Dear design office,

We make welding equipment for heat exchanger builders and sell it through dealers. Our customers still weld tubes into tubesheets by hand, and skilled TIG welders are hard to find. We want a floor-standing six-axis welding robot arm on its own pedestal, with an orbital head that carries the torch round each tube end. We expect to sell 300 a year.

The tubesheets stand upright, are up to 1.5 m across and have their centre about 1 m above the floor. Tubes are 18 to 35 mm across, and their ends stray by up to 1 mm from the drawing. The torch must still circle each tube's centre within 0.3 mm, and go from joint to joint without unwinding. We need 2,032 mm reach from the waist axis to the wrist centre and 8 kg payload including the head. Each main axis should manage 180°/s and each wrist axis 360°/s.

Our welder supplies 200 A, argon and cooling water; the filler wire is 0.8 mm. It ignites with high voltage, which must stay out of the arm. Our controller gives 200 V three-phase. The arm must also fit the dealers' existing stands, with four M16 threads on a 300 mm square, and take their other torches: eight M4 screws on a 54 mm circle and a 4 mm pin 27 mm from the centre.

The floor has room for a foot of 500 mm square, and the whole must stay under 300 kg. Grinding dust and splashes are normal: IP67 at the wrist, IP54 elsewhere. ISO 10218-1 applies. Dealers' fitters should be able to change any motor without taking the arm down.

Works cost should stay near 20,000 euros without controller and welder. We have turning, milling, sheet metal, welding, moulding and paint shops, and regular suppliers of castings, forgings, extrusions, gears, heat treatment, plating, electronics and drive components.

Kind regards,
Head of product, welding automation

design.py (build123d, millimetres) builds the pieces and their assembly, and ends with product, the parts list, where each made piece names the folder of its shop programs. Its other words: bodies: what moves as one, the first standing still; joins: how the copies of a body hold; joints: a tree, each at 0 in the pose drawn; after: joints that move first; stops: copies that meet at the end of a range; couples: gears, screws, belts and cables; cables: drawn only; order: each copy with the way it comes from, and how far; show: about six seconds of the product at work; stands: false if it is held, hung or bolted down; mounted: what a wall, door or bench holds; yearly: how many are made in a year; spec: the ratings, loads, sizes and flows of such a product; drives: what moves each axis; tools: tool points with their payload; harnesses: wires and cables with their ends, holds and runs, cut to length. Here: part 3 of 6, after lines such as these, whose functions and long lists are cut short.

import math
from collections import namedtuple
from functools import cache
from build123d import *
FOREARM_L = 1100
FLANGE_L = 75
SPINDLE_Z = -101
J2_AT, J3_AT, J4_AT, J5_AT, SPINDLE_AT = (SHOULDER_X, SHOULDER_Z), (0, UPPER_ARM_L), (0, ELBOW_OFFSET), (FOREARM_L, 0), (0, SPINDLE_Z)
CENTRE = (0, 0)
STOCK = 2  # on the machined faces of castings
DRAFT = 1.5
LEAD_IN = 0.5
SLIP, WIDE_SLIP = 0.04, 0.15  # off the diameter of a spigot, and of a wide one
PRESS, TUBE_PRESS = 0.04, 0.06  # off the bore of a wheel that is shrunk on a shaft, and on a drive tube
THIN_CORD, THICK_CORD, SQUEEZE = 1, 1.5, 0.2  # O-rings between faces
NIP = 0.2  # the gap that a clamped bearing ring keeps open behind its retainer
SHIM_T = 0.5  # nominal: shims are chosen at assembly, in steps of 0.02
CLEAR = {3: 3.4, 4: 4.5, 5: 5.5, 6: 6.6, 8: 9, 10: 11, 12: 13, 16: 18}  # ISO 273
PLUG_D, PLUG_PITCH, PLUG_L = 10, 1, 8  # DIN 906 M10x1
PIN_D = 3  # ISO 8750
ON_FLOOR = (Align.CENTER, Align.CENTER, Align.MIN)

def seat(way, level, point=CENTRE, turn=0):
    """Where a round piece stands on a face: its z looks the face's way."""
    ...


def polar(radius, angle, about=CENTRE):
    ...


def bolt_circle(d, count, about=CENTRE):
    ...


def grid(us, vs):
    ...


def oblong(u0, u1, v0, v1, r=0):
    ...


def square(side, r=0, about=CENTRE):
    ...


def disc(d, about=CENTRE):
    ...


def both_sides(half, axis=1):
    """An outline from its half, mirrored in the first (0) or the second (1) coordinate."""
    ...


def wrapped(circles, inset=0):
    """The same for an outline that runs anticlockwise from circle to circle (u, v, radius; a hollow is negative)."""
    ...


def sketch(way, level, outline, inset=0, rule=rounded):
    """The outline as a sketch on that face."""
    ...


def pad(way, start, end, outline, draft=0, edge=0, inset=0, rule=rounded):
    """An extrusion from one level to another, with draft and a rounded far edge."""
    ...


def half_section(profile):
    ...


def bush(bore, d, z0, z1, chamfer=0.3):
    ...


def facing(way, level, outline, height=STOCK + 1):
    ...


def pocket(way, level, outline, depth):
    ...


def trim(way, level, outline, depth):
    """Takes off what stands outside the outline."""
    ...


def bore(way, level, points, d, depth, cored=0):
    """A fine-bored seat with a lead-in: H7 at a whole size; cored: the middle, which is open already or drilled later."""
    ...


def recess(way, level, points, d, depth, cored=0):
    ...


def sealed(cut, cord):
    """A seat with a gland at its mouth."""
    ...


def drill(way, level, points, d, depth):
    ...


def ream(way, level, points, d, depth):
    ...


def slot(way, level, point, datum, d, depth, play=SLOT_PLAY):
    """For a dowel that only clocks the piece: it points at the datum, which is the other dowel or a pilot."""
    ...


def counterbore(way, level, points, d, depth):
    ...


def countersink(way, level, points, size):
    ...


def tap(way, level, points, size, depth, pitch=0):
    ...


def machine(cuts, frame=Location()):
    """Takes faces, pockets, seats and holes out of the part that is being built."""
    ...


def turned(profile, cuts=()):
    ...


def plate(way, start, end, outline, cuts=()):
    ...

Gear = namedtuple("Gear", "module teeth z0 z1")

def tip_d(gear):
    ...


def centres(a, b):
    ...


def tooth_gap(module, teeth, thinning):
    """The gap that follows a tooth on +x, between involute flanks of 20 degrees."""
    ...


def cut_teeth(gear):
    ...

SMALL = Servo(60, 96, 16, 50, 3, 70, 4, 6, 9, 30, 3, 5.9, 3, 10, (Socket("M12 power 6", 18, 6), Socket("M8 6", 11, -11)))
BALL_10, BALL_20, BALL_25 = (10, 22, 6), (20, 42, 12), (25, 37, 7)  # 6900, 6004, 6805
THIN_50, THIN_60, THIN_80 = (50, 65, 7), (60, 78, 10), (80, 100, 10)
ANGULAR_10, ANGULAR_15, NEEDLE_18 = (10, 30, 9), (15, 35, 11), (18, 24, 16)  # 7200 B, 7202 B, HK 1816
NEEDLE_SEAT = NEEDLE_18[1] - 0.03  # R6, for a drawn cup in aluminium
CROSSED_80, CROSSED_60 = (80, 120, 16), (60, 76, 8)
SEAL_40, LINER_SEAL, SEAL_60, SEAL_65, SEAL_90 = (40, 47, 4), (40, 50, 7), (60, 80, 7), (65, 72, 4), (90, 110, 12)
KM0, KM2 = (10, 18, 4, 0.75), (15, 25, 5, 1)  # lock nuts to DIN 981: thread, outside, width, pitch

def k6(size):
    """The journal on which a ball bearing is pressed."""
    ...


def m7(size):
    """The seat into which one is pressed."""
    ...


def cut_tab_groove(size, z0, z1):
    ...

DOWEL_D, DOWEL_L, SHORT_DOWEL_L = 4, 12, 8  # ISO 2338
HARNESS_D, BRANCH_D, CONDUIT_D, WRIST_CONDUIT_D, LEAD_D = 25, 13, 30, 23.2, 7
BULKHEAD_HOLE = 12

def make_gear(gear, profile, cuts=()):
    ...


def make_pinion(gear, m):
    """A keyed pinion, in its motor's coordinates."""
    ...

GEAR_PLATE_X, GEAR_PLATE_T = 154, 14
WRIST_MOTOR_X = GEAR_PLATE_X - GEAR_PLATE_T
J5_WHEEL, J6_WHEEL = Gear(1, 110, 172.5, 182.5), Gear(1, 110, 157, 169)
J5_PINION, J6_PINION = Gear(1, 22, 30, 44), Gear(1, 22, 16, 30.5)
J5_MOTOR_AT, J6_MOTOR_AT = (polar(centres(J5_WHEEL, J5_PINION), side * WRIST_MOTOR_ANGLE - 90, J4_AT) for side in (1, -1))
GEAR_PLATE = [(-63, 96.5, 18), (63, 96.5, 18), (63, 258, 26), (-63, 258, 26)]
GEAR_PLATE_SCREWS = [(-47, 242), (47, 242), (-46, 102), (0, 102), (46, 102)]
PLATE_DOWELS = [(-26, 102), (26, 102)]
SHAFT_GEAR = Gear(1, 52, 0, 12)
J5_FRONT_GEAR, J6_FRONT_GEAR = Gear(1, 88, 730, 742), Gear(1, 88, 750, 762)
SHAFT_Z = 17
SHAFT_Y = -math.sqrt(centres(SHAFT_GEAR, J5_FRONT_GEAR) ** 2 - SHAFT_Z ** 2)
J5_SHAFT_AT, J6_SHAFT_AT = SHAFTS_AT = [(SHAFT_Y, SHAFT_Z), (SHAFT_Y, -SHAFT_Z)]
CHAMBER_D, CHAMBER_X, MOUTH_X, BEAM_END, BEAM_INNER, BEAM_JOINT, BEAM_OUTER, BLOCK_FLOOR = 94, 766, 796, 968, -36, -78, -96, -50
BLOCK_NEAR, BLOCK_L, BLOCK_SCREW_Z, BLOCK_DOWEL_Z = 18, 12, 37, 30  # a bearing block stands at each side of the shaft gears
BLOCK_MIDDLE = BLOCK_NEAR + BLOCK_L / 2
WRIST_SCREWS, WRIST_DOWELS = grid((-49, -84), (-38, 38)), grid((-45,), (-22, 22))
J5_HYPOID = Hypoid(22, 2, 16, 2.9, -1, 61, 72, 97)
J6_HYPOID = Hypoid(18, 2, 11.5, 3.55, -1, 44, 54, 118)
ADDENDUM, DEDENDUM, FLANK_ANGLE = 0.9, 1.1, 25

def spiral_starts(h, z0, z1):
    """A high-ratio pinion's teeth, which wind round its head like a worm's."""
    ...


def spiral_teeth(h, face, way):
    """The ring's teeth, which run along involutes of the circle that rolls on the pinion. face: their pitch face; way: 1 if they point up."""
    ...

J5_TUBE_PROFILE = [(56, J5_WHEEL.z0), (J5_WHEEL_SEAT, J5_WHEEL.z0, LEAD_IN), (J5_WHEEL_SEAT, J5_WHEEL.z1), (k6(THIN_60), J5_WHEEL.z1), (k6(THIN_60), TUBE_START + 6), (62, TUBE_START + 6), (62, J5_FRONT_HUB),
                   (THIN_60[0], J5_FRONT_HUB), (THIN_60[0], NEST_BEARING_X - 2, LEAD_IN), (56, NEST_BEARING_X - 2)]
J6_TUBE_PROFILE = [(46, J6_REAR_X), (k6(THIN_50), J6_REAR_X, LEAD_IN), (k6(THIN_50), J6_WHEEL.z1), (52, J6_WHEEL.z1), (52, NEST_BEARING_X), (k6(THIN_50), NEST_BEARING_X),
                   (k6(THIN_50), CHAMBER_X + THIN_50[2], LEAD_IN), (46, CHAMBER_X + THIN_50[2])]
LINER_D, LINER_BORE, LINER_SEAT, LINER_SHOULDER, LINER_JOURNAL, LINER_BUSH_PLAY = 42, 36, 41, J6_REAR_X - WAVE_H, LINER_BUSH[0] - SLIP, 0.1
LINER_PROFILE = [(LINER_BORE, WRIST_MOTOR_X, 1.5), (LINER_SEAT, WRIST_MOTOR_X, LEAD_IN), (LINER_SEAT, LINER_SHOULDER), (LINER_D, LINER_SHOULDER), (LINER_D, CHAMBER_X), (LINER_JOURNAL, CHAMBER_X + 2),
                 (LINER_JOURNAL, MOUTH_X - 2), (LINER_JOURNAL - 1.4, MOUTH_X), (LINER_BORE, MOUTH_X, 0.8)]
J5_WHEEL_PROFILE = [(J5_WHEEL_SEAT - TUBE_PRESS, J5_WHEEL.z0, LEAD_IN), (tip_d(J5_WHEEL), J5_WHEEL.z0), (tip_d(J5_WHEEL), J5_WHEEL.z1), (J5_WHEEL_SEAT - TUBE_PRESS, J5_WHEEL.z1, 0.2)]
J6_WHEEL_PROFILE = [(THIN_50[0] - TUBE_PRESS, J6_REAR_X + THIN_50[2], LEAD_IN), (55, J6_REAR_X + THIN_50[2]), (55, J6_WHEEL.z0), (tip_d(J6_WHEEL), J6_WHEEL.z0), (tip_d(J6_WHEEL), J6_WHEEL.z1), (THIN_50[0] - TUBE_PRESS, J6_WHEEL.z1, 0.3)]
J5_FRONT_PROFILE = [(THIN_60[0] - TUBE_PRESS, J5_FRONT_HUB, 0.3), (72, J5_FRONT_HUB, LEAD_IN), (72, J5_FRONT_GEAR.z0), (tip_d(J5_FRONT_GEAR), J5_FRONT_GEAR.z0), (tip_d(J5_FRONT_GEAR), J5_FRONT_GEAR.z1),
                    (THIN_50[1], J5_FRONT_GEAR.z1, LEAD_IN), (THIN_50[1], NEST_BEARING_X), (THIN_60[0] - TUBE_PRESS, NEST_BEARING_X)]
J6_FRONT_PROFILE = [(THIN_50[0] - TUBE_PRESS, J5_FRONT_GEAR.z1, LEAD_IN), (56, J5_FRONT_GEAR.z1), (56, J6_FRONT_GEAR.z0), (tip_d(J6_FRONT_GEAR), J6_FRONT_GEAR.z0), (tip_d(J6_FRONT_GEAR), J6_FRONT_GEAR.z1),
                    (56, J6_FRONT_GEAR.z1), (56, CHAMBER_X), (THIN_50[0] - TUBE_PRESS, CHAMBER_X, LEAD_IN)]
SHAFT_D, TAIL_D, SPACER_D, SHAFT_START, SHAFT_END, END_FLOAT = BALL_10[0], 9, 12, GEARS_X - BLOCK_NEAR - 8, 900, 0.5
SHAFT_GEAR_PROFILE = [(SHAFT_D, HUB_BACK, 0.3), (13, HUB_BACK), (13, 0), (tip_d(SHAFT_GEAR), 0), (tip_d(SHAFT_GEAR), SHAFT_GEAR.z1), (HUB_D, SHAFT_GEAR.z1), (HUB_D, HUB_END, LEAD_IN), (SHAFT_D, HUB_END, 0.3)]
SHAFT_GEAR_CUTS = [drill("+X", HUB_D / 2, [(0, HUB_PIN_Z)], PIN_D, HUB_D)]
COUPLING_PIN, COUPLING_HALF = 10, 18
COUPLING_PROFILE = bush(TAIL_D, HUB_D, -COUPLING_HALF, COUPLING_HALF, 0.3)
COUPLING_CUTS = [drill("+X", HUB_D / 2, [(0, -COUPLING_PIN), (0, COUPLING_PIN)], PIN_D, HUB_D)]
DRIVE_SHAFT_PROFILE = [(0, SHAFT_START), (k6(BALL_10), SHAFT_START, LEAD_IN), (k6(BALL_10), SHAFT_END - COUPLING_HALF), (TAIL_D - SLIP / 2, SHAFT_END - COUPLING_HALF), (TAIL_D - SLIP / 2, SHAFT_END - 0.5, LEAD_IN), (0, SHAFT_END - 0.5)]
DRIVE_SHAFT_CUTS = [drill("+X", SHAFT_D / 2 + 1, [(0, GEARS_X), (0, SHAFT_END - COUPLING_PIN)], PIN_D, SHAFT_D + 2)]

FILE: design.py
BLOCK, BLOCK_TOP, BLOCK_SEAT = oblong(BLOCK_NEAR, BLOCK_NEAR + BLOCK_L, -42, 42, 5), -82, BLOCK_FLOOR - 22
BLOCK_HOLES = grid((BLOCK_MIDDLE,), (-BLOCK_SCREW_Z, BLOCK_SCREW_Z))
BLOCK_DATUM, BLOCK_SLOT = grid((BLOCK_MIDDLE,), (-BLOCK_DOWEL_Z, BLOCK_DOWEL_Z))
BLOCK_CUTS = [counterbore("-Y", BLOCK_TOP, BLOCK_HOLES, 7.5, BLOCK_SEAT - BLOCK_TOP), drill("+Y", BLOCK_FLOOR, BLOCK_HOLES, CLEAR[4], 23),
              ream("+Y", BLOCK_FLOOR, [BLOCK_DATUM], DOWEL_D, 6.5), slot("+Y", BLOCK_FLOOR, BLOCK_SLOT, BLOCK_DATUM, DOWEL_D, 6.5),
              drill("-X", BLOCK_NEAR, SHAFTS_AT, 18, BLOCK_L), bore("-X", BLOCK_NEAR, SHAFTS_AT, BALL_10[1], BALL_10[2] + END_FLOAT, 18)]
WRIST_MOTOR_SCREWS = bolt_circle(SMALL.circle, 4, J5_MOTOR_AT) + bolt_circle(SMALL.circle, 4, J6_MOTOR_AT)
GEAR_PLATE_CUTS = [
    bore("+X", GEAR_PLATE_X, [J4_AT], THIN_50[1], GEAR_PLATE_X - LINER_SHOULDER),
    bore("+X", LINER_SHOULDER, [J4_AT], LINER_SEAT - 2 * PRESS, 7),
    drill("+X", GEAR_PLATE_X, GEAR_PLATE_SCREWS, CLEAR[5], GEAR_PLATE_T),
    ream("+X", GEAR_PLATE_X, PLATE_DOWELS[:1], DOWEL_D, 6.5),
    slot("+X", GEAR_PLATE_X, PLATE_DOWELS[1], PLATE_DOWELS[0], DOWEL_D, 6.5),
    *sealed(bore("-X", WRIST_MOTOR_X, [J5_MOTOR_AT, J6_MOTOR_AT], SMALL.pilot, SMALL.pilot_h + 1), THIN_CORD),
    recess("-X", WRIST_MOTOR_X + SMALL.pilot_h + 1, [J5_MOTOR_AT, J6_MOTOR_AT], 28, 10.5),
    tap("-X", WRIST_MOTOR_X, WRIST_MOTOR_SCREWS, 4, 7.5),
]


def make_gear_plate():
    return plate("+X", WRIST_MOTOR_X, GEAR_PLATE_X, GEAR_PLATE, GEAR_PLATE_CUTS)


def make_j5_tube():
    return turned(J5_TUBE_PROFILE)


def make_j6_tube():
    return turned(J6_TUBE_PROFILE)


def make_liner():
    return turned(LINER_PROFILE)


def puller_holes(wheel):
    """The wheel goes on warm, up to its tube's shoulder; a bar on the tube's end draws it off by these, and the forearm comes out."""
    return [tap("-Z", wheel.z0, bolt_circle(84, 2), 6, wheel.z1 - wheel.z0 + 2)]


def make_j5_wheel():
    return make_gear(J5_WHEEL, J5_WHEEL_PROFILE, puller_holes(J5_WHEEL))


def make_j6_wheel():
    return make_gear(J6_WHEEL, J6_WHEEL_PROFILE, puller_holes(J6_WHEEL))


def make_j5_pinion():
    return make_pinion(J5_PINION, SMALL)


def make_j6_pinion():
    return make_pinion(J6_PINION, SMALL)


def make_j5_front_gear():
    return make_gear(J5_FRONT_GEAR, J5_FRONT_PROFILE)


def make_j6_front_gear():
    return make_gear(J6_FRONT_GEAR, J6_FRONT_PROFILE)


@cache
def make_shaft_gear():
    return make_gear(SHAFT_GEAR, SHAFT_GEAR_PROFILE, SHAFT_GEAR_CUTS)


def make_drive_shaft():
    return turned(DRIVE_SHAFT_PROFILE, DRIVE_SHAFT_CUTS)


def make_coupling():
    return turned(COUPLING_PROFILE, COUPLING_CUTS)


def make_bearing_block():
    return plate("-Y", BLOCK_FLOOR, BLOCK_TOP, BLOCK, BLOCK_CUTS)


# ---------------------------------------------------------------- wrist
WRIST_R, WRIST_INNER, WRIST_OUTER, WRIST_FLANGE_X = 47, -47, -86, BEAM_END + 12
WRIST_NECK = 33.5
WRIST_OUTLINE = both_sides([(FOREARM_L + WRIST_R, WRIST_R, 40), (1075, WRIST_R, 30), (1040, WRIST_NECK, 20), (BEAM_END + 4, WRIST_NECK, 0)])
RETAINER_D, RETAINER_T, RETAINER_CIRCLE, RING_RELIEF = 92, 5, 84, 70
WRIST_BORE, BEVEL_BORE, WRIST_SPIGOT_L = 74, 76, 4
# Each hypoid pinion runs in needles just behind its head. A pair of angular contact bearings takes its thrust, preloaded through a shim by the wrist bolts
PRELOAD_T, NEEDLE_X, PINION_NECK_X = 1, 1044, 1062  # the needles' seat ends with a lip of 1.6 to the gear room
PINION_BEARINGS = [BEAM_END + PRELOAD_T + k * ANGULAR_10[2] for k in range(2)]
PINION_SHOULDER = PINION_BEARINGS[1] + ANGULAR_10[2]
WRIST_COVER_HOLES, WRIST_COVER_T = [polar(42, 45 * k) for k in range(8)], 11
WRIST_COVER_SCREWS = [(FOREARM_L + x, z) for x, z in WRIST_COVER_HOLES]
WRIST_HOUSING_CUTS = [
    facing("-Y", WRIST_OUTER, disc(112, J5_AT)),
    *sealed(bore("-Y", WRIST_OUTER, [J5_AT], WRIST_BORE, 28.5, 54), THIN_CORD),
    tap("-Y", WRIST_OUTER, WRIST_COVER_SCREWS, 4, 7),
    facing("+Y", WRIST_INNER - NIP, disc(144, J5_AT)),
    *sealed(bore("+Y", WRIST_INNER, [J5_AT], CROSSED_60[1], CROSSED_60[2], 54), THIN_CORD),
    recess("+Y", WRIST_INNER - CROSSED_60[2], [J5_AT], RING_RELIEF + 1, 4, 54),
    tap("+Y", WRIST_INNER - NIP, bolt_circle(RETAINER_CIRCLE, 8, J5_AT), 3, 6),
    facing("-X", BEAM_END, oblong(-130, 0, -80, 80, 34)),
    drill("-X", BEAM_END, SHAFTS_AT, NEEDLE_18[0] + 2, 108),
    ream("-X", BEAM_END, SHAFTS_AT, NEEDLE_SEAT, NEEDLE_X + NEEDLE_18[2] - BEAM_END),
    drill("-X", BEAM_END, SHAFTS_AT, NEEDLE_18[1] + 1, NEEDLE_X - 2 - BEAM_END),
    bore("-X", BEAM_END, SHAFTS_AT, ANGULAR_10[1], PINION_SHOULDER - BEAM_END, NEEDLE_18[1] + 1),
    drill("-X", BEAM_END, WRIST_SCREWS, CLEAR[5], 13),
    ream("-X", BEAM_END, WRIST_DOWELS[:1], DOWEL_D, 6.5),
    slot("-X", BEAM_END, WRIST_DOWELS[1], WRIST_DOWELS[0], DOWEL_D, 6.5),
]
WRIST_COVER_PLUG, IDLER_ROOM, WRIST_CROWN, COVER_SEAT = (0, 28), 37, 15, -2  # the crown holds the idler's outer bearing
COVER_SHOULDER, COVER_FLOOR = COVER_SEAT + BALL_20[2], WRIST_CROWN - 1.8
WRIST_COVER_PROFILE = [(68, -WRIST_SPIGOT_L), (WRIST_BORE - SLIP, -WRIST_SPIGOT_L, LEAD_IN), (WRIST_BORE - SLIP, 0), (2 * WRIST_R, 0, 0.3), (2 * WRIST_R, WRIST_COVER_T, 4), (75, WRIST_COVER_T), (70, WRIST_CROWN), (0, WRIST_CROWN),
                       (0, COVER_FLOOR), (IDLER_ROOM, COVER_FLOOR), (IDLER_ROOM, COVER_SHOULDER), (BALL_20[1], COVER_SHOULDER), (BALL_20[1], COVER_SEAT, LEAD_IN), (68, COVER_SEAT)]
WRIST_COVER_CUTS = [drill("+Z", WRIST_COVER_T, WRIST_COVER_HOLES, CLEAR[4], WRIST_COVER_T), counterbore("+Z", WRIST_COVER_T, WRIST_COVER_HOLES, 8, 4), tap("+Z", WRIST_CROWN, [WRIST_COVER_PLUG], PLUG_D, 20, PLUG_PITCH)]


@cache
def wrist_housing_skin():
    with BuildPart() as skin:
        add(pad("+Y", SHAFT_Y, WRIST_INNER + STOCK, WRIST_OUTLINE, DRAFT))
        add(pad("-Y", SHAFT_Y, WRIST_OUTER - STOCK, WRIST_OUTLINE, DRAFT))
        add(pad("+X", BEAM_END - STOCK, WRIST_FLANGE_X, oblong(BEAM_OUTER, BEAM_INNER, -46, 46, 6)))
        add(pad("+X", BEAM_END + 2, FOREARM_L - 10, oblong(SHAFT_Y - 4, SHAFT_Y + 6, -45, 45, 3)))  # ribs along the neck
        add(pad("+X", BEAM_END + 2, PINION_SHOULDER + 5, oblong(SHAFT_Y - 19, SHAFT_Y + 19, -SHAFT_Z - 19.5, SHAFT_Z + 19.5, 18)))  # round the pinions' bearings
        add(pad("+Y", WRIST_INNER, BEAM_INNER - 2, oblong(1006, 1018, -30, 30, 5), 5, 2))
    return skin.part


@cache
def wrist_housing_room():
    return pad("+Y", WRIST_OUTER - 20, WRIST_INNER + 20, disc(54, J5_AT))


def make_wrist_housing():
    with BuildPart() as housing:
        add(wrist_housing_skin())
        add(wrist_housing_room(), mode=Mode.SUBTRACT)
        machine(WRIST_HOUSING_CUTS)
    return housing.part


def make_wrist_cover():
    return turned(WRIST_COVER_PROFILE, WRIST_COVER_CUTS)


RETAINER_PROFILE = [(RING_RELIEF, 0), (RETAINER_D, 0, 0.3), (RETAINER_D, RETAINER_T, 0.3), (SEAL_65[1], RETAINER_T, 0.3), (SEAL_65[1], 1), (RING_RELIEF, 1)]
RETAINER_CUTS = [drill("+Z", RETAINER_T, bolt_circle(RETAINER_CIRCLE, 8), CLEAR[3], RETAINER_T), countersink("+Z", RETAINER_T, bolt_circle(RETAINER_CIRCLE, 8), 3)]


@cache
def make_wrist_retainer():
    return turned(RETAINER_PROFILE, RETAINER_CUTS)


# Round pieces on the J5 axis have the distance from the forearm's axis as their z
BODY_INNER, BODY_FACE, BODY_R, BODY_FLATS, BODY_BACK, BODY_WALL_X, BODY_FRONT, BODY_CORE = 20, 36, 46, 89, 25, 29.5, 61, 35
J5_RING_BACK, J5_RING_WEB, RING_PILOT_L = -WRIST_INNER + CROSSED_60[2] + SHIM_T, 58.7, 2.5
J5_HUB_END = J5_RING_BACK - NIP
J5_HUB_SCREWS, J5_RING_SCREWS = bolt_circle(RETAINER_CIRCLE, 8), bolt_circle(51, 12)
# The idler's bearings stand between shoulders in the hub and in the cover. A shim behind each gear sets its mesh, and a third, on the collar, the end play
IDLER_D, IDLER_COLLAR, IDLER_BEARINGS = BALL_20[0], 25, (BODY_FACE + 4.5, COVER_SEAT - WRIST_OUTER)
IDLER_SHOULDER, IDLER_END = (z + BALL_20[2] for z in IDLER_BEARINGS)
J5_HUB_PROFILE = [(72, BODY_FACE - WRIST_SPIGOT_L), (BEVEL_BORE - SLIP, BODY_FACE - WRIST_SPIGOT_L, LEAD_IN), (BEVEL_BORE - SLIP, BODY_FACE), (2 * BODY_R, BODY_FACE, 0.3), (2 * BODY_R, BODY_FACE + 5, 0.3),
                  (SEAL_65[0], BODY_FACE + 5), (SEAL_65[0], -WRIST_INNER, LEAD_IN), (CROSSED_60[0], -WRIST_INNER), (CROSSED_60[0], J5_HUB_END, 0.3), (BALL_20[1], J5_HUB_END, LEAD_IN),
                  (BALL_20[1], IDLER_BEARINGS[0]), (IDLER_ROOM, IDLER_BEARINGS[0]), (IDLER_ROOM, BODY_FACE - 2, LEAD_IN), (72, BODY_FACE - 2)]
J5_HUB_CUTS = [drill("+Z", BODY_FACE + 5, J5_HUB_SCREWS, CLEAR[3], 5), countersink("+Z", BODY_FACE + 5, J5_HUB_SCREWS, 3), tap("+Z", J5_HUB_END, J5_RING_SCREWS, 4, 10)]
IDLER_START, J6_RING_Z, IDLER_KEYS, END_WASHER_T = 24, 70, (33, 76.5), 2.5
END_WASHER_NIP = 0.3
IDLER_TIP, IDLER_TAIL = IDLER_START + END_WASHER_T + END_WASHER_NIP, IDLER_END - END_WASHER_NIP
IDLER_END_HOLES = [tap("-Z", IDLER_TIP, [CENTRE], 4, 9), tap("+Z", IDLER_TAIL, [CENTRE], 4, 9)]
KEY_W, KEY_L, KEY_DEPTH, KEYWAY_DEPTH = 6, 12, 3.5, 2.8
KEY_SIDES = {"+X": 1, "-X": -1}
IDLER_PROFILE = [(0, IDLER_TIP), (k6(BALL_20), IDLER_TIP, LEAD_IN), (k6(BALL_20), IDLER_SHOULDER), (IDLER_COLLAR, IDLER_SHOULDER), (IDLER_COLLAR, J6_RING_Z - SHIM_T), (IDLER_D, J6_RING_Z - SHIM_T),
                 (IDLER_D, IDLER_TAIL, LEAD_IN), (0, IDLER_TAIL)]
IDLER_CUTS = [pocket(way, side * IDLER_COLLAR / 2, oblong(-KEY_W / 2, KEY_W / 2, z - (KEY_L + KEY_W) / 2, z + (KEY_L + KEY_W) / 2, KEY_W / 2), KEY_DEPTH + (IDLER_COLLAR - IDLER_D) / 2)
              for way, side in KEY_SIDES.items() for z in IDLER_KEYS]


def make_j5_hub():
    return turned(J5_HUB_PROFILE, J5_HUB_CUTS)


def make_idler_shaft():
    return turned(IDLER_PROFILE, IDLER_CUTS + IDLER_END_HOLES)


@cache
def make_key():
    with BuildPart() as key:
        Box(KEY_L, KEY_W, KEY_W, align=ON_FLOOR)
    return key.part


def cut_keyway(z0, z1):
    extrude(sketch("+Z", z0, oblong(-IDLER_D / 2 - KEYWAY_DEPTH, IDLER_D / 2 + KEYWAY_DEPTH, -KEY_W / 2, KEY_W / 2)), z1 - z0, mode=Mode.SUBTRACT)


def make_j5_ring_gear():
    """Its spigot centres it in the hub, and its back clamps the bearing's inner ring through the shim."""
    h, pilot = J5_HYPOID, BALL_20[1] - SLIP
    face = -SHAFT_Y - h.d / 2
    with BuildPart() as ring:
        revolve(half_section([(IDLER_ROOM, J5_RING_BACK - RING_PILOT_L), (pilot, J5_RING_BACK - RING_PILOT_L, 0.3), (pilot, J5_RING_BACK), (69, J5_RING_BACK), (69, 57.2), (h.outer, 58.2), (h.outer, face + ADDENDUM),
                              (h.inner, face + ADDENDUM), (h.inner, J5_RING_WEB), (IDLER_ROOM, J5_RING_WEB)]), Axis.Z)
        machine([drill("+Z", J5_RING_WEB, J5_RING_SCREWS, CLEAR[4], 5), countersink("+Z", J5_RING_WEB, J5_RING_SCREWS, 4)])
        spiral_teeth(h, face, 1)
    return ring.part

def make_j6_ring_gear():
    h, back = J6_HYPOID, IDLER_BEARINGS[1] - SHIM_T
    face = -SHAFT_Y + h.d / 2
    with BuildPart() as ring:
        revolve(half_section([(IDLER_D, J6_RING_Z), (32, J6_RING_Z), (32, face + 1.5), (h.inner, face + 1.5), (h.inner, face - ADDENDUM), (h.outer, face - ADDENDUM), (h.outer, 81), (32, back - 0.5),
                              (27, back - 0.5), (27, back), (IDLER_D, back)]), Axis.Z)
        cut_keyway(J6_RING_Z, back)
        spiral_teeth(h, face, -1)
    return ring.part


# Both heads pass their needle bearings. The J6 head passes over the J5 ring's tips, and the J5 head ends short of the J6 ring's
J5_PINION_TIP, J6_PINION_TIP, PINION_THREAD_X, PINION_HEAD_L = 1074, 1086.5, BEAM_END - 6, 13


def make_hypoid_pinion(h, tip):
    tail, journal, body, collar, neck, head = TAIL_D - SLIP / 2, ANGULAR_10[0], NEEDLE_18[0], PINION_SHOULDER + SHIM_T, PINION_NECK_X, h.d + 2 * ADDENDUM
    with BuildPart() as pinion:
        revolve(half_section([(0, SHAFT_END + 0.5), (tail, SHAFT_END + 0.5, LEAD_IN), (tail, PINION_THREAD_X - 1), (journal, PINION_THREAD_X), (journal, collar), (body, collar), (body, neck), (head, neck + 3),
                              (head, tip), (0, tip)]), Axis.Z)
        machine([drill("+X", TAIL_D / 2, [(0, SHAFT_END + COUPLING_PIN)], PIN_D, TAIL_D)])
        cut_tab_groove(KM0, SHAFT_END, PINION_BEARINGS[0] + 1)
        spiral_starts(h, max(tip - PINION_HEAD_L, neck + 0.5), tip)
    return pinion.part


BEVEL_WHEEL_R, BEVEL_RING_R, BEVEL_MODULE, BEVEL_THINNING = 36, 29, 2, 0.04  # straight teeth; the toes are faced off flat


def on_back_cone(r, height, rise):
    """The corner of a turned profile that lies so far over the heel of the pitch cone of that radius and height."""
    slant = math.hypot(r, height)
    return 2 * (r + rise * height / slant), height - rise * r / slant


def bevel_blank(r, height, toe):
    """The tips from toe to heel, and the back cone down to under the roots."""
    d, z = on_back_cone(r, height, BEVEL_MODULE)
    return (d * toe / z, toe), (d, z), on_back_cone(r, height, -1.4 * BEVEL_MODULE)


def bevel_teeth(r, height):
    """Each gap has the involute form on the back cone, and tapers to the apex; the first lies on +x."""
    back = r * math.hypot(r, height) / height
    teeth = 2 * back / BEVEL_MODULE
    gap = Pos(r, 0, height) * Rot(0, math.degrees(math.atan2(r, height)), 0) * Pos(-back, 0, 0) * Rot(0, 0, -180 / teeth) * tooth_gap(BEVEL_MODULE, teeth, BEVEL_THINNING)
    cutter = Solid.make_loft([gap.outer_wire().scale(share, about=(0, 0, 0)) for share in (0.7, 1.02)], ruled=True)
    with PolarLocations(0, 2 * r // BEVEL_MODULE):
        add(cutter, mode=Mode.SUBTRACT)


def make_bevel_wheel():
    cone, back = (BEVEL_WHEEL_R, BEVEL_RING_R), IDLER_BEARINGS[0] - SHIM_T
    with BuildPart() as wheel:
        revolve(half_section([(IDLER_D, IDLER_START + END_WASHER_T), (28, IDLER_START + END_WASHER_T), (28, IDLER_START), *bevel_blank(*cone, IDLER_START),
                              (65, 33), (34, 33), (34, back - 0.5), (27, back - 0.5), (27, back), (IDLER_D, back)]), Axis.Z)
        cut_keyway(IDLER_START, back)
        bevel_teeth(*cone)
    return wheel.part


# Round pieces on the J6 axis have the distance from the J5 axis as their z
FLANGE_BORE, FLANGE_D, FLANGE_SCREW_Z = 42, SEAL_65[0], 68
J6_BEARING_X = BODY_FRONT - CROSSED_60[2]
BEVEL_RING_END, INNER_SEAL_Z = J6_BEARING_X - SHIM_T, 37
FLANGE_BACK = BEVEL_RING_END - RING_PILOT_L
TOOL_SCREWS, TOOL_DOWEL = bolt_circle(54, 8), (27, 0)  # the hollow wrist's tool face: eight M4 and a 4 mm pin, 22.5 degrees off
# Six screws draw flange and bevel ring together on the bearing's inner ring. The pilot centres the ring, and two dowels in its radial slots carry the torque
RING_SLOT_PLAY = 0.15
FLANGE_SCREWS, FLANGE_PINS = ([polar(26.5, angle) for angle in angles] for angles in ((0, 45, 135, 180, 225, 315), (90, 270)))
FLANGE_PROFILE = [(FLANGE_BORE, FLANGE_BACK, LEAD_IN), (CROSSED_60[0], FLANGE_BACK, LEAD_IN), (CROSSED_60[0], BODY_FRONT), (FLANGE_D, BODY_FRONT, LEAD_IN), (FLANGE_D, FLANGE_L, LEAD_IN), (FLANGE_BORE, FLANGE_L, 1)]
FLANGE_CUTS = [tap("+Z", FLANGE_L, TOOL_SCREWS, 4, 8), ream("+Z", FLANGE_L, [(0, TOOL_DOWEL[0])], DOWEL_D, 4.5), counterbore("+Z", FLANGE_L, FLANGE_SCREWS, 7.5, FLANGE_L - FLANGE_SCREW_Z),
               drill("+Z", FLANGE_SCREW_Z, FLANGE_SCREWS, CLEAR[4], FLANGE_SCREW_Z - FLANGE_BACK), ream("-Z", FLANGE_BACK, FLANGE_PINS, DOWEL_D, 6.5)]
# The inner seal turns with the bevel ring on a hardened sleeve, which shuts the gear room off from the conduit's way
SEAL_SLEEVE_SEAT, SEAL_SLEEVE_END = 39, 43
SEAL_SLEEVE_PROFILE = [(36, BODY_BACK, 1), (SEAL_SLEEVE_SEAT + 2 * PRESS, BODY_BACK, 0.3), (SEAL_SLEEVE_SEAT + 2 * PRESS, BODY_WALL_X), (SEAL_40[0], BODY_WALL_X), (SEAL_40[0], SEAL_SLEEVE_END, 1), (36, SEAL_SLEEVE_END, LEAD_IN)]


def make_flange():
    return turned(FLANGE_PROFILE, FLANGE_CUTS)


def make_seal_sleeve():
    return turned(SEAL_SLEEVE_PROFILE)


BEVEL_RING_THREADS = [tap("+Z", FLANGE_BACK - NIP, FLANGE_SCREWS, 4, 7.5)]


def make_bevel_ring():
    cone, toe, floor, pilot = (BEVEL_RING_R, BEVEL_WHEEL_R), BODY_WALL_X + 0.5, FLANGE_BACK - NIP, CROSSED_60[0] + SLIP
    with BuildPart() as ring:
        revolve(half_section([(FLANGE_BORE, toe), *bevel_blank(*cone, toe), (53.6, 38.6), (59.5, 39.4), (59.5, 42), (65, 42, LEAD_IN), (65, BEVEL_RING_END), (pilot, BEVEL_RING_END, 0.3), (pilot, floor),
                              (SEAL_40[1], floor, 0.3), (SEAL_40[1], INNER_SEAL_Z), (FLANGE_BORE, INNER_SEAL_Z)]), Axis.Z)
        machine(BEVEL_RING_THREADS + [slot("+Z", floor, p, CENTRE, DOWEL_D, 6.5, RING_SLOT_PLAY) for p in FLANGE_PINS])
        bevel_teeth(*cone)
    return ring.part


BODY_BEVEL = 9
WRIST_OUTLET = (-28, 0)
WRIST_BODY_CUTS = [
    facing("-Y", -BODY_FACE, disc(2 * BODY_R + 3), 10),
    *sealed(bore("-Y", -BODY_FACE, [CENTRE], BEVEL_BORE, BODY_FACE - IDLER_START + 0.7), THIN_CORD),
    tap("-Y", -BODY_FACE, J5_HUB_SCREWS, 3, 7),
    facing("+X", BODY_FRONT - NIP, disc(150)),
    *sealed(bore("+X", BODY_FRONT, [CENTRE], CROSSED_60[1], CROSSED_60[2], BODY_CORE), THIN_CORD),
    recess("+X", J6_BEARING_X, [CENTRE], RING_RELIEF, 1, BODY_CORE),
    recess("+X", J6_BEARING_X - 1, [CENTRE], 67, 11, BODY_CORE),
    recess("+X", J6_BEARING_X - 12, [CENTRE], 63, J6_BEARING_X - 12 - BODY_WALL_X, BODY_CORE),
    bore("+X", BODY_WALL_X, [CENTRE], SEAL_SLEEVE_SEAT, 8, BODY_CORE),
    tap("+X", BODY_FRONT - NIP, bolt_circle(RETAINER_CIRCLE, 8), 3, 7),
]
WRIST_OUTLET_HOLE = [tap("-X", -BODY_R, [WRIST_OUTLET], PLUG_D, PLUG_L + 3, PLUG_PITCH)]


@cache
def wrist_body_skin():
    r, front = BODY_FLATS / 2, BODY_FRONT + STOCK
    facet = r * math.sqrt(2) - 50
    with BuildPart() as skin:
        extrude(sketch("+Z", 0, [(-50, -r, 0), (front, -r, 0), (front, r, 0), (BODY_BACK + BODY_BEVEL, r, 0), (BODY_BACK, r - BODY_BEVEL, 0), (BODY_BACK, -BODY_INNER, 4), (-50, -BODY_INNER, 0)]), 50, both=True, taper=1.2)
        extrude(sketch("+Y", -50, [(*CENTRE, BODY_R), (100, 0, r)], rule=wrapped), 110, mode=Mode.INTERSECT)
        extrude(sketch("+X", -60, both_sides([(50, facet, 0), (facet, 50, 0), (-60, 50, 0)])), 130, mode=Mode.INTERSECT)
    return skin.part


@cache
def wrist_body_room():
    return seat("+X", 0) * turned([(0, 5), (BODY_CORE, 5), (BODY_CORE, 32), (55, 32, 2), (55, 44), (62, 44, 2), (62, BODY_FRONT + 20), (0, BODY_FRONT + 20)])


def make_wrist_body():
    with BuildPart() as body:
        add(wrist_body_skin())
        add(wrist_body_room(), mode=Mode.SUBTRACT)
        machine(WRIST_BODY_CUTS + WRIST_OUTLET_HOLE)
    return body.part


# ---------------------------------------------------------------- welding head: the origin on the tool face; round pieces have its x as their z
BRACKET_W, BRACKET_LOW, BOX_TOP = 68, -28, -50
TOOL_SEAT, BUSHING_D, BUSHING_COLLAR, BUSHING_SEAT = -9.2, 38, 46, -4
BRACKET_SIDE = [(-36, -15, 0), (20, -15, 10), (45, BRACKET_LOW, 0), (95, BRACKET_LOW, 0), (95, -16, 2), (35, 0, 10), (-36, 0, 0)]
SPACER, SPACER_WEB, SPACER_POCKET = oblong(45, 119, -BRACKET_W / 2, BRACKET_W / 2, 2), 8, 16
BRACKET_SCREWS, BRACKET_SEAT, NUT_SEAT = grid((58, 82), (-22, 22)), -19, BRACKET_LOW - SPACER_WEB
SPACER_SCREWS, SPACER_SEAT = grid((58, 82), (0,)) + grid((107,), (-22, 22)), BOX_TOP + SPACER_WEB
BRACKET_DOWELS, BOX_DOWELS = grid((70,), (-12, 12)), grid((96,), (-10, 10))
BRACKET_CUTS = [
    trim("+Z", 0, both_sides([(110, BRACKET_W / 2 + 0.5, 0), (-BRACKET_W / 2, BRACKET_W / 2 + 0.5, BRACKET_W / 2)]), -BRACKET_LOW),
    ream("+Z", 0, [TOOL_DOWEL], DOWEL_D, 4.5),
    recess("+Z", 0, [CENTRE], BUSHING_COLLAR, -BUSHING_SEAT),
    bore("-Z", -16, [CENTRE], BUSHING_D, 12.5),
    counterbore("-Z", -22, TOOL_SCREWS, 8, TOOL_SEAT + 22),
    drill("-Z", TOOL_SEAT, TOOL_SCREWS, CLEAR[4], 10),
    counterbore("+Z", 0, BRACKET_SCREWS, 10, -BRACKET_SEAT),
    drill("+Z", BRACKET_SEAT, BRACKET_SCREWS, CLEAR[5], BRACKET_SEAT - BRACKET_LOW),
    counterbore("+Z", 0, SPACER_SCREWS[:2], 10, 1 - BRACKET_LOW),  # these screws and their driver pass through
    ream("-Z", BRACKET_LOW, BRACKET_DOWELS, DOWEL_D, 4.5),
]
SPACER_CUTS = [
    counterbore("+Z", BRACKET_LOW, SPACER_SCREWS, SPACER_POCKET, BRACKET_LOW - SPACER_SEAT),
    drill("+Z", SPACER_SEAT, SPACER_SCREWS, CLEAR[5], SPACER_WEB + 1),
    drill("+Z", BRACKET_LOW, BRACKET_SCREWS, CLEAR[5], SPACER_WEB + 1),
    ream("+Z", BRACKET_LOW, BRACKET_DOWELS, DOWEL_D, 4.5),
    counterbore("-Z", BOX_TOP, BRACKET_SCREWS, SPACER_POCKET, NUT_SEAT - BOX_TOP),
    ream("-Z", BOX_TOP, BOX_DOWELS, DOWEL_D, 4.5),
]
# The bushing's collar is shut in under the flange, and its nose centres the bracket in the flange's bore
BUSHING_PROFILE = [(WRIST_CONDUIT_D, -26, LEAD_IN), (BUSHING_D - WIDE_SLIP, -26, LEAD_IN), (BUSHING_D - WIDE_SLIP, BUSHING_SEAT), (BUSHING_COLLAR - 0.4, BUSHING_SEAT), (BUSHING_COLLAR - 0.4, -0.1),
                   (FLANGE_BORE - WIDE_SLIP, -0.1), (FLANGE_BORE - WIDE_SLIP, 3, LEAD_IN), (34, 3), (WRIST_CONDUIT_D, -7)]


def make_head_bracket():
    return plate("+Y", -BRACKET_W / 2, BRACKET_W / 2, BRACKET_SIDE, BRACKET_CUTS)


def make_head_spacer():
    return plate("+Z", BOX_TOP, BRACKET_LOW, SPACER, SPACER_CUTS)


def make_conduit_bushing():
    return turned(BUSHING_PROFILE)


BOX_BACK, BOX_FRONT, NOSE_X, NOSE_END, BACK_T = -27, 117, 123, 141, 3.04
PORT_D, PORT_WALL, PORT_BORE = 32, 7, 16  # the drive box's cable port and its grommet
ORBIT_WHEEL, ORBIT_PINION = Gear(1, 84, 124, 132), Gear(1, 24, 124, 133)
ORBIT_MOTOR_AT = (0, SPINDLE_Z - centres(ORBIT_WHEEL, ORBIT_PINION))
BOX_HALF = [(28, -188, 2), (28, -152, 4), (38, -152, 2), (50, -140, 2), (50, -53, 1), (47, BOX_TOP, 1)]
BOX, BOX_INSIDE = both_sides(BOX_HALF, 0), both_sides([(10, -180, 3), (22, -168, 3), (22, -145, 3), (29, -145, 3), (46, -128, 3), (46, -72, 3), (31, -57, 3)], 0)
BOX_SCREWS = [(s * y, z) for y, z in ((42, -58), (40.5, -141.5), (21.5, -181.5)) for s in (1, -1)]
BOX_CUTS = [tap("+X", BOX_FRONT, BOX_SCREWS, 4, 12), tap("-X", BOX_BACK, BOX_SCREWS, 4, 12),
            recess("+Z", BOX_TOP, [CENTRE], PORT_D, PORT_WALL + 1), tap("+Z", BOX_TOP, SPACER_SCREWS, 5, 9), ream("+Z", BOX_TOP, BOX_DOWELS, DOWEL_D, 8)]
HEAD_SOCKET = (0, -160)
BACK_PLATE_CUTS = [drill("-X", BOX_BACK - BACK_T, BOX_SCREWS, CLEAR[4], BACK_T), tap("-X", BOX_BACK - BACK_T, [HEAD_SOCKET], BULKHEAD_HOLE, 6, 1)]
CARTRIDGE_X, CARTRIDGE_SPIGOT, CARTRIDGE_CIRCLE = 77, 41, 51
REAR_BEARING_X, FRONT_BEARING_X = CARTRIDGE_X + 3, NOSE_END - 1 - BALL_25[2]
NOSE_SCREWS, GEAR_MOTOR_CIRCLE = bolt_circle(96, 4, SPINDLE_AT), 28
NOSE_DOWELS = [polar(48, angle, SPINDLE_AT) for angle in (30, 210)]
HOME_R, HOME_D, HOME_PITCH, HOME_TIP, HOME_BACK = 35, 5, 0.5, 6.3, 20  # an inductive switch finds a hole in the orbit wheel once a turn, with the torch at twelve o'clock
HOME_AT = (HOME_R, SPINDLE_Z)
FRONT_PLATE_CUTS = [
    bore("-X", BOX_FRONT, [SPINDLE_AT], CARTRIDGE_SPIGOT, 6.5),
    bore("-X", BOX_FRONT, [ORBIT_MOTOR_AT], 22, 6.5),
    drill("-X", BOX_FRONT, BOX_SCREWS + bolt_circle(CARTRIDGE_CIRCLE, 4, SPINDLE_AT), CLEAR[4], 6),
    drill("-X", BOX_FRONT, NOSE_SCREWS + bolt_circle(GEAR_MOTOR_CIRCLE, 4, ORBIT_MOTOR_AT), CLEAR[3], 6),
    ream("-X", BOX_FRONT, NOSE_DOWELS[:1], DOWEL_D, 7),
    slot("-X", BOX_FRONT, NOSE_DOWELS[1], NOSE_DOWELS[0], DOWEL_D, 6.5),
    tap("-X", BOX_FRONT, [HOME_AT], HOME_D, 7, HOME_PITCH),
    countersink("+X", NOSE_X, bolt_circle(CARTRIDGE_CIRCLE, 4, SPINDLE_AT), 4),
    countersink("+X", NOSE_X, bolt_circle(GEAR_MOTOR_CIRCLE, 4, ORBIT_MOTOR_AT), 3),
]
NOSE = [(*SPINDLE_AT, 52), (*ORBIT_MOTOR_AT, 18)]
NOSE_CUTS = [
    recess("-X", NOSE_X, [SPINDLE_AT], 88, FRONT_BEARING_X - NOSE_X),
    recess("-X", NOSE_X, [ORBIT_MOTOR_AT], 29, 15),
    bore("-X", FRONT_BEARING_X, [SPINDLE_AT], m7(BALL_25), BALL_25[2]),
    recess("-X", NOSE_END - 1, [SPINDLE_AT], 33, 1.5),
    tap("-X", NOSE_X, NOSE_SCREWS, 3, 8),
    ream("-X", NOSE_X, NOSE_DOWELS, DOWEL_D, 4.5),
]
CARTRIDGE_PROFILE = [(33, CARTRIDGE_X, LEAD_IN), (60, CARTRIDGE_X, LEAD_IN), (60, BOX_FRONT, LEAD_IN), (CARTRIDGE_SPIGOT - SLIP, BOX_FRONT), (CARTRIDGE_SPIGOT - SLIP, BOX_FRONT + 3, LEAD_IN),
                     (BALL_25[1] + 0.4, BOX_FRONT + 3, LEAD_IN), (BALL_25[1] + 0.4, REAR_BEARING_X + 10), (m7(BALL_25), REAR_BEARING_X + 9), (m7(BALL_25), REAR_BEARING_X), (33, REAR_BEARING_X)]
CARTRIDGE_CUTS = [tap("+Z", BOX_FRONT, bolt_circle(CARTRIDGE_CIRCLE, 4), 4, 8), tap("-Z", CARTRIDGE_X, bolt_circle(CARTRIDGE_CIRCLE, 4), 4, 9)]
SPINDLE_BORE, WHEEL_SEAT, CARRIER_SEAT, DISC_X, CARRIER_X, HUB_X, GRUB_X = 18, 27, 23, NOSE_END + 1, 152, 166, 159
SPINDLE_PROFILE = [(SPINDLE_BORE, CARTRIDGE_X + 2, LEAD_IN), (k6(BALL_25), CARTRIDGE_X + 2, LEAD_IN), (k6(BALL_25), REAR_BEARING_X + BALL_25[2]), (28.5, REAR_BEARING_X + BALL_25[2]), (28.5, ORBIT_WHEEL.z0),
                   (WHEEL_SEAT, ORBIT_WHEEL.z0), (WHEEL_SEAT, FRONT_BEARING_X, 0.3), (k6(BALL_25), FRONT_BEARING_X), (k6(BALL_25), NOSE_END), (BALL_25[0] - SLIP, DISC_X), (BALL_25[0] - SLIP, CARRIER_X),
                   (CARRIER_SEAT - SLIP / 2, CARRIER_X), (CARRIER_SEAT - SLIP / 2, HUB_X, LEAD_IN), (SPINDLE_BORE, HUB_X, 1)]
SPINDLE_FLAT, DOG_X, DOG_D = 10.8, CARTRIDGE_X + 5, 4  # the collector's drive pin lies in a slot
SPINDLE_CUTS = [facing("-X", -SPINDLE_FLAT, oblong(-16, 16, GRUB_X - 4, GRUB_X + 4, 4), 1), pocket("-X", -k6(BALL_25) / 2, oblong(-DOG_D / 2, DOG_D / 2, CARTRIDGE_X - 2, DOG_X + 3, DOG_D / 2), 4.5)]
ORBIT_WHEEL_CUTS = [drill("-Z", ORBIT_WHEEL.z0, [(HOME_R, 0)], 6, ORBIT_WHEEL.z1 - ORBIT_WHEEL.z0)]
ORBIT_WHEEL_PROFILE = [(WHEEL_SEAT - PRESS, ORBIT_WHEEL.z0, 0.3), (tip_d(ORBIT_WHEEL), ORBIT_WHEEL.z0), (tip_d(ORBIT_WHEEL), ORBIT_WHEEL.z1), (WHEEL_SEAT - PRESS, ORBIT_WHEEL.z1, 0.3)]
GEAR_MOTOR_D, GEAR_MOTOR_L, MOTOR_SHAFT_D = 36, 110, 10
MOTOR_KEY, MOTOR_KEYWAY = 3, 6.4  # DIN 6885
ORBIT_PINION_PROFILE = [(MOTOR_SHAFT_D, ORBIT_PINION.z0, LEAD_IN), (tip_d(ORBIT_PINION), ORBIT_PINION.z0), (tip_d(ORBIT_PINION), ORBIT_PINION.z1), (MOTOR_SHAFT_D, ORBIT_PINION.z1, 0.3)]


def make_head_housing():
    with BuildPart() as housing:
        extrude(sketch("+X", BOX_BACK, BOX), BOX_FRONT - BOX_BACK)
        extrude(sketch("+X", BOX_BACK, BOX_INSIDE), BOX_FRONT - BOX_BACK, mode=Mode.SUBTRACT)
        machine(BOX_CUTS)
    return housing.part


def make_port_grommet():
    """It snaps into the cable port; silicone fills its bore round the hoses."""
    return turned([(PORT_BORE, -PORT_WALL - 3), (PORT_D - 2, -PORT_WALL - 3), (PORT_D + 0.8, -PORT_WALL - 1), (PORT_D, -PORT_WALL - 0.1), (PORT_D, 0), (PORT_D + 4, 0), (PORT_D + 4, 1.5), (PORT_BORE, 1.5)])


def make_head_back_plate():
    return plate("-X", BOX_BACK, BOX_BACK - BACK_T, BOX, BACK_PLATE_CUTS)


def make_head_front_plate():
    return plate("-X", NOSE_X, BOX_FRONT, BOX, FRONT_PLATE_CUTS)


def make_head_nose():
    with BuildPart() as nose:
        extrude(sketch("+X", NOSE_X, NOSE, rule=wrapped), NOSE_END - NOSE_X)
        machine(NOSE_CUTS)
    return nose.part


def make_spindle_cartridge():
    return turned(CARTRIDGE_PROFILE, CARTRIDGE_CUTS)


def make_spindle():
    return turned(SPINDLE_PROFILE, SPINDLE_CUTS)


def make_orbit_wheel():
    return make_gear(ORBIT_WHEEL, ORBIT_WHEEL_PROFILE, ORBIT_WHEEL_CUTS)


def make_home_switch():
    with BuildPart() as switch:
        revolve(half_section(bush(0, HOME_D, -HOME_TIP, HOME_BACK)), Axis.Z)
        with BuildSketch():
            RegularPolygon(3.5, 6, major_radius=False, rotation=30)  # its lock nut
        extrude(amount=2.5)
    return switch.part


def make_orbit_pinion():
    with BuildPart() as pinion:
        revolve(half_section(ORBIT_PINION_PROFILE), Axis.Z)
        extrude(sketch("+Z", 0, oblong(0, MOTOR_KEYWAY, -MOTOR_KEY / 2, MOTOR_KEY / 2)), ORBIT_PINION.z1, mode=Mode.SUBTRACT)
        cut_teeth(ORBIT_PINION)
    return pinion.part


MOTOR_SHOULDER, MOTOR_SHAFT_END = ORBIT_PINION.z0 - BOX_FRONT, ORBIT_PINION.z1 - BOX_FRONT - 0.5
MOTOR_SHAFT_CUTS = [tap("+Z", MOTOR_SHAFT_END, [CENTRE], 4, 9)]
GEAR_MOTOR_CUTS = [tap("+Z", 0, bolt_circle(GEAR_MOTOR_CIRCLE, 4), 3, 7)]


def make_gear_motor():
    return turned([(0, -GEAR_MOTOR_L), (GEAR_MOTOR_D, -GEAR_MOTOR_L, 1), (GEAR_MOTOR_D, 0, 0.3), (22 - SLIP, 0), (22 - SLIP, 2.5, 0.3), (13.1, 2.5), (13.1, -10), (16, -10), (16, -14), (0, -14)], GEAR_MOTOR_CUTS)


def make_gear_motor_shaft():
    with BuildPart() as shaft:
        add(turned([(0, -13.9), (15.8, -13.9), (15.8, -10.1), (13, -10.1), (13, MOTOR_SHOULDER), (MOTOR_SHAFT_D - SLIP, MOTOR_SHOULDER), (MOTOR_SHAFT_D - SLIP, MOTOR_SHAFT_END), (0, MOTOR_SHAFT_END)], MOTOR_SHAFT_CUTS))
        extrude(sketch("+Z", MOTOR_SHOULDER, oblong(MOTOR_KEYWAY - 0.2 - MOTOR_KEY, MOTOR_KEYWAY - 0.2, (SLIP - MOTOR_KEY) / 2, (MOTOR_KEY - SLIP) / 2)), 8)
    return shaft.part


COLLECTOR_PORT, COLLECTOR_END = 25, 92


def make_collector_stator():
    with BuildPart() as stator:
        revolve(half_section([(0, -16), (42, -16, 1), (42, CARTRIDGE_X - 5), (60, CARTRIDGE_X - 5, LEAD_IN), (60, CARTRIDGE_X), (SPINDLE_BORE + 0.1, CARTRIDGE_X), (SPINDLE_BORE + 0.1, 66), (30.1, 66), (30.1, -8), (0, -8)]), Axis.Z)
        add(pad("+Y", 17, COLLECTOR_PORT, disc(24)))
        machine([drill("+Z", CARTRIDGE_X, bolt_circle(CARTRIDGE_CIRCLE, 4), CLEAR[4], 5)])
    return stator.part


def make_collector_rotor():
    with BuildPart() as rotor:
        revolve(half_section([(0, -7.9), (30, -7.9), (30, 65.9), (SPINDLE_BORE - WIDE_SLIP, 65.9), (SPINDLE_BORE - WIDE_SLIP, COLLECTOR_END, 1), (0, COLLECTOR_END)]), Axis.Z)
        extrude(sketch("-X", 0, disc(DOG_D - WIDE_SLIP, (0, DOG_X))), 12)
    return rotor.part


# What orbits with the spindle
SHELF_LOW, SHELF_Z, SHELF_SIDE, CARRIER_SIDE, CARRIER_TOP = -124, -116, 38, -22, -79
DISC_HOLES = grid((-16.5, 16.5), (-9, 9))
SLIT_W, PINCH_AT, GRUB_AT = 3.4, (GRUB_X, -84), (GRUB_X, SPINDLE_Z)
DISC_PROFILE = bush(BALL_25[0] + 0.2, 108, DISC_X, CARRIER_X, LEAD_IN)
DISC_CUTS = [drill("-Z", DISC_X, DISC_HOLES, CLEAR[4], 10), countersink("-Z", DISC_X, DISC_HOLES, 4)]
CARRIER = oblong(CARRIER_X, 290, CARRIER_SIDE, SHELF_SIDE, 3)
SLIDE_AT, SLIDE_TOP, SLIDE_TRAVEL = (221, 24), -86, 8
SLIDE_SCREWS, CAMERA_SCREWS, FEEDER_SCREWS = grid((184, 240), SLIDE_AT[1:]), grid((259, 269), (0,)), grid((172, 198), (-120,))
SPOOL_AT, SPOOL_CASE_D, SPOOL_TOP, SPOOL_LOW = (207, 0), 107, -148, -198
CARRIER_CUTS = [
    facing("+Z", SHELF_Z, oblong(HUB_X, 310, -42, 58, 8), CARRIER_TOP - SHELF_Z),
    drill("+Z", SHELF_Z, [SPOOL_AT], CLEAR[5], 8),
    countersink("+Z", SHELF_Z, [SPOOL_AT], 5),
    pocket("+Z", CARRIER_TOP, oblong(CARRIER_X - 4, HUB_X + 4, -SLIT_W / 2, SLIT_W / 2), 11.5),
    drill("-Z", SHELF_LOW, SLIDE_SCREWS, CLEAR[4], 8),
    drill("-Z", SHELF_LOW, CAMERA_SCREWS, CLEAR[3], 8),
    bore("-X", CARRIER_X, [SPINDLE_AT], CARRIER_SEAT, 14.5),
    tap("-X", CARRIER_X, [(y, SPINDLE_Z + z) for y, z in DISC_HOLES], 4, 8),
    drill("-Y", CARRIER_SIDE, [PINCH_AT], CLEAR[5], -CARRIER_SIDE - 1),
    tap("-Y", SLIT_W / 2, [PINCH_AT], 5, 13),
    tap("-Y", CARRIER_SIDE, [GRUB_AT], 5, 13),
    tap("+Y", SHELF_SIDE, FEEDER_SCREWS, 4, 9),
]
SPOOL_CASE_PROFILE = [(CLEAR[5], SPOOL_LOW), (SPOOL_CASE_D, SPOOL_LOW, 1), (SPOOL_CASE_D, SPOOL_TOP, 0.3), (SPOOL_CASE_D - 5, SPOOL_TOP, 0.3), (SPOOL_CASE_D - 5, SPOOL_LOW + 4), (CLEAR[5], SPOOL_LOW + 4)]
SPOOL_CASE_CUTS = [countersink("-Z", SPOOL_LOW, [CENTRE], 5)]
SPOOL_W, DRAG_T, DRAG_GAP, WIRE_Z = 45, 3, 2.1, -171  # a squeezed felt washer keeps the spool from running on
DRAG_Z = SPOOL_LOW + 4 + SPOOL_W
WIRE_WINDOW = [drill("+Y", SPOOL_CASE_D / 2, [(0, WIRE_Z)], 10, 4)]
SPOOL_POST_PROFILE = [(0, SPOOL_LOW + 4), (16, SPOOL_LOW + 4, LEAD_IN), (16, DRAG_Z + DRAG_GAP), (24, DRAG_Z + DRAG_GAP, LEAD_IN), (24, SHELF_LOW, LEAD_IN), (0, SHELF_LOW)]
SPOOL_POST_CUTS = [tap("+Z", SHELF_LOW, [CENTRE], 5, 10), tap("-Z", SPOOL_LOW + 4, [CENTRE], 5, 14)]


def make_rotor_disc():
    return turned(DISC_PROFILE, DISC_CUTS)


def make_torch_carrier():
    return plate("+Z", SHELF_LOW, CARRIER_TOP, CARRIER, CARRIER_CUTS)


def make_spool_case():
    return turned(SPOOL_CASE_PROFILE, SPOOL_CASE_CUTS + WIRE_WINDOW)


def make_spool_post():
    return turned(SPOOL_POST_PROFILE, SPOOL_POST_CUTS)


def make_wire_spool():
    return turned([(16.5, 0), (100, 0), (100, 3), (84, 3), (84, SPOOL_W - 3), (100, SPOOL_W - 3), (100, SPOOL_W), (16.5, SPOOL_W)])  # ISO 544 S 100


FEEDER_SIDE, FEEDER_OUTLET = 66, (175, 71, -134)


def make_wire_feeder():
    with BuildPart() as feeder:
        add(pad("+Y", SHELF_SIDE, FEEDER_SIDE, oblong(156, 207, -146, -114, 2), edge=1))
        add(seat("+X", 0, (53, -131)) * turned([(0, 206), (28, 206), (28, 238, 0.5), (26, 238), (26, 240), (28, 240, 0.5), (28, 292, 1), (0, 292)]))
        add(pad("+Y", FEEDER_SIDE - 1, FEEDER_OUTLET[1] + 5, square(10, 2, (FEEDER_OUTLET[0], FEEDER_OUTLET[2] - 5))))
        machine([drill("+Y", FEEDER_SIDE, FEEDER_SCREWS, CLEAR[4], FEEDER_SIDE - SHELF_SIDE)])
    return feeder.part


CAMERA_X, CAMERA_CUTS = 254, [tap("-Z", SHELF_Z, CAMERA_SCREWS, 3, 5)]
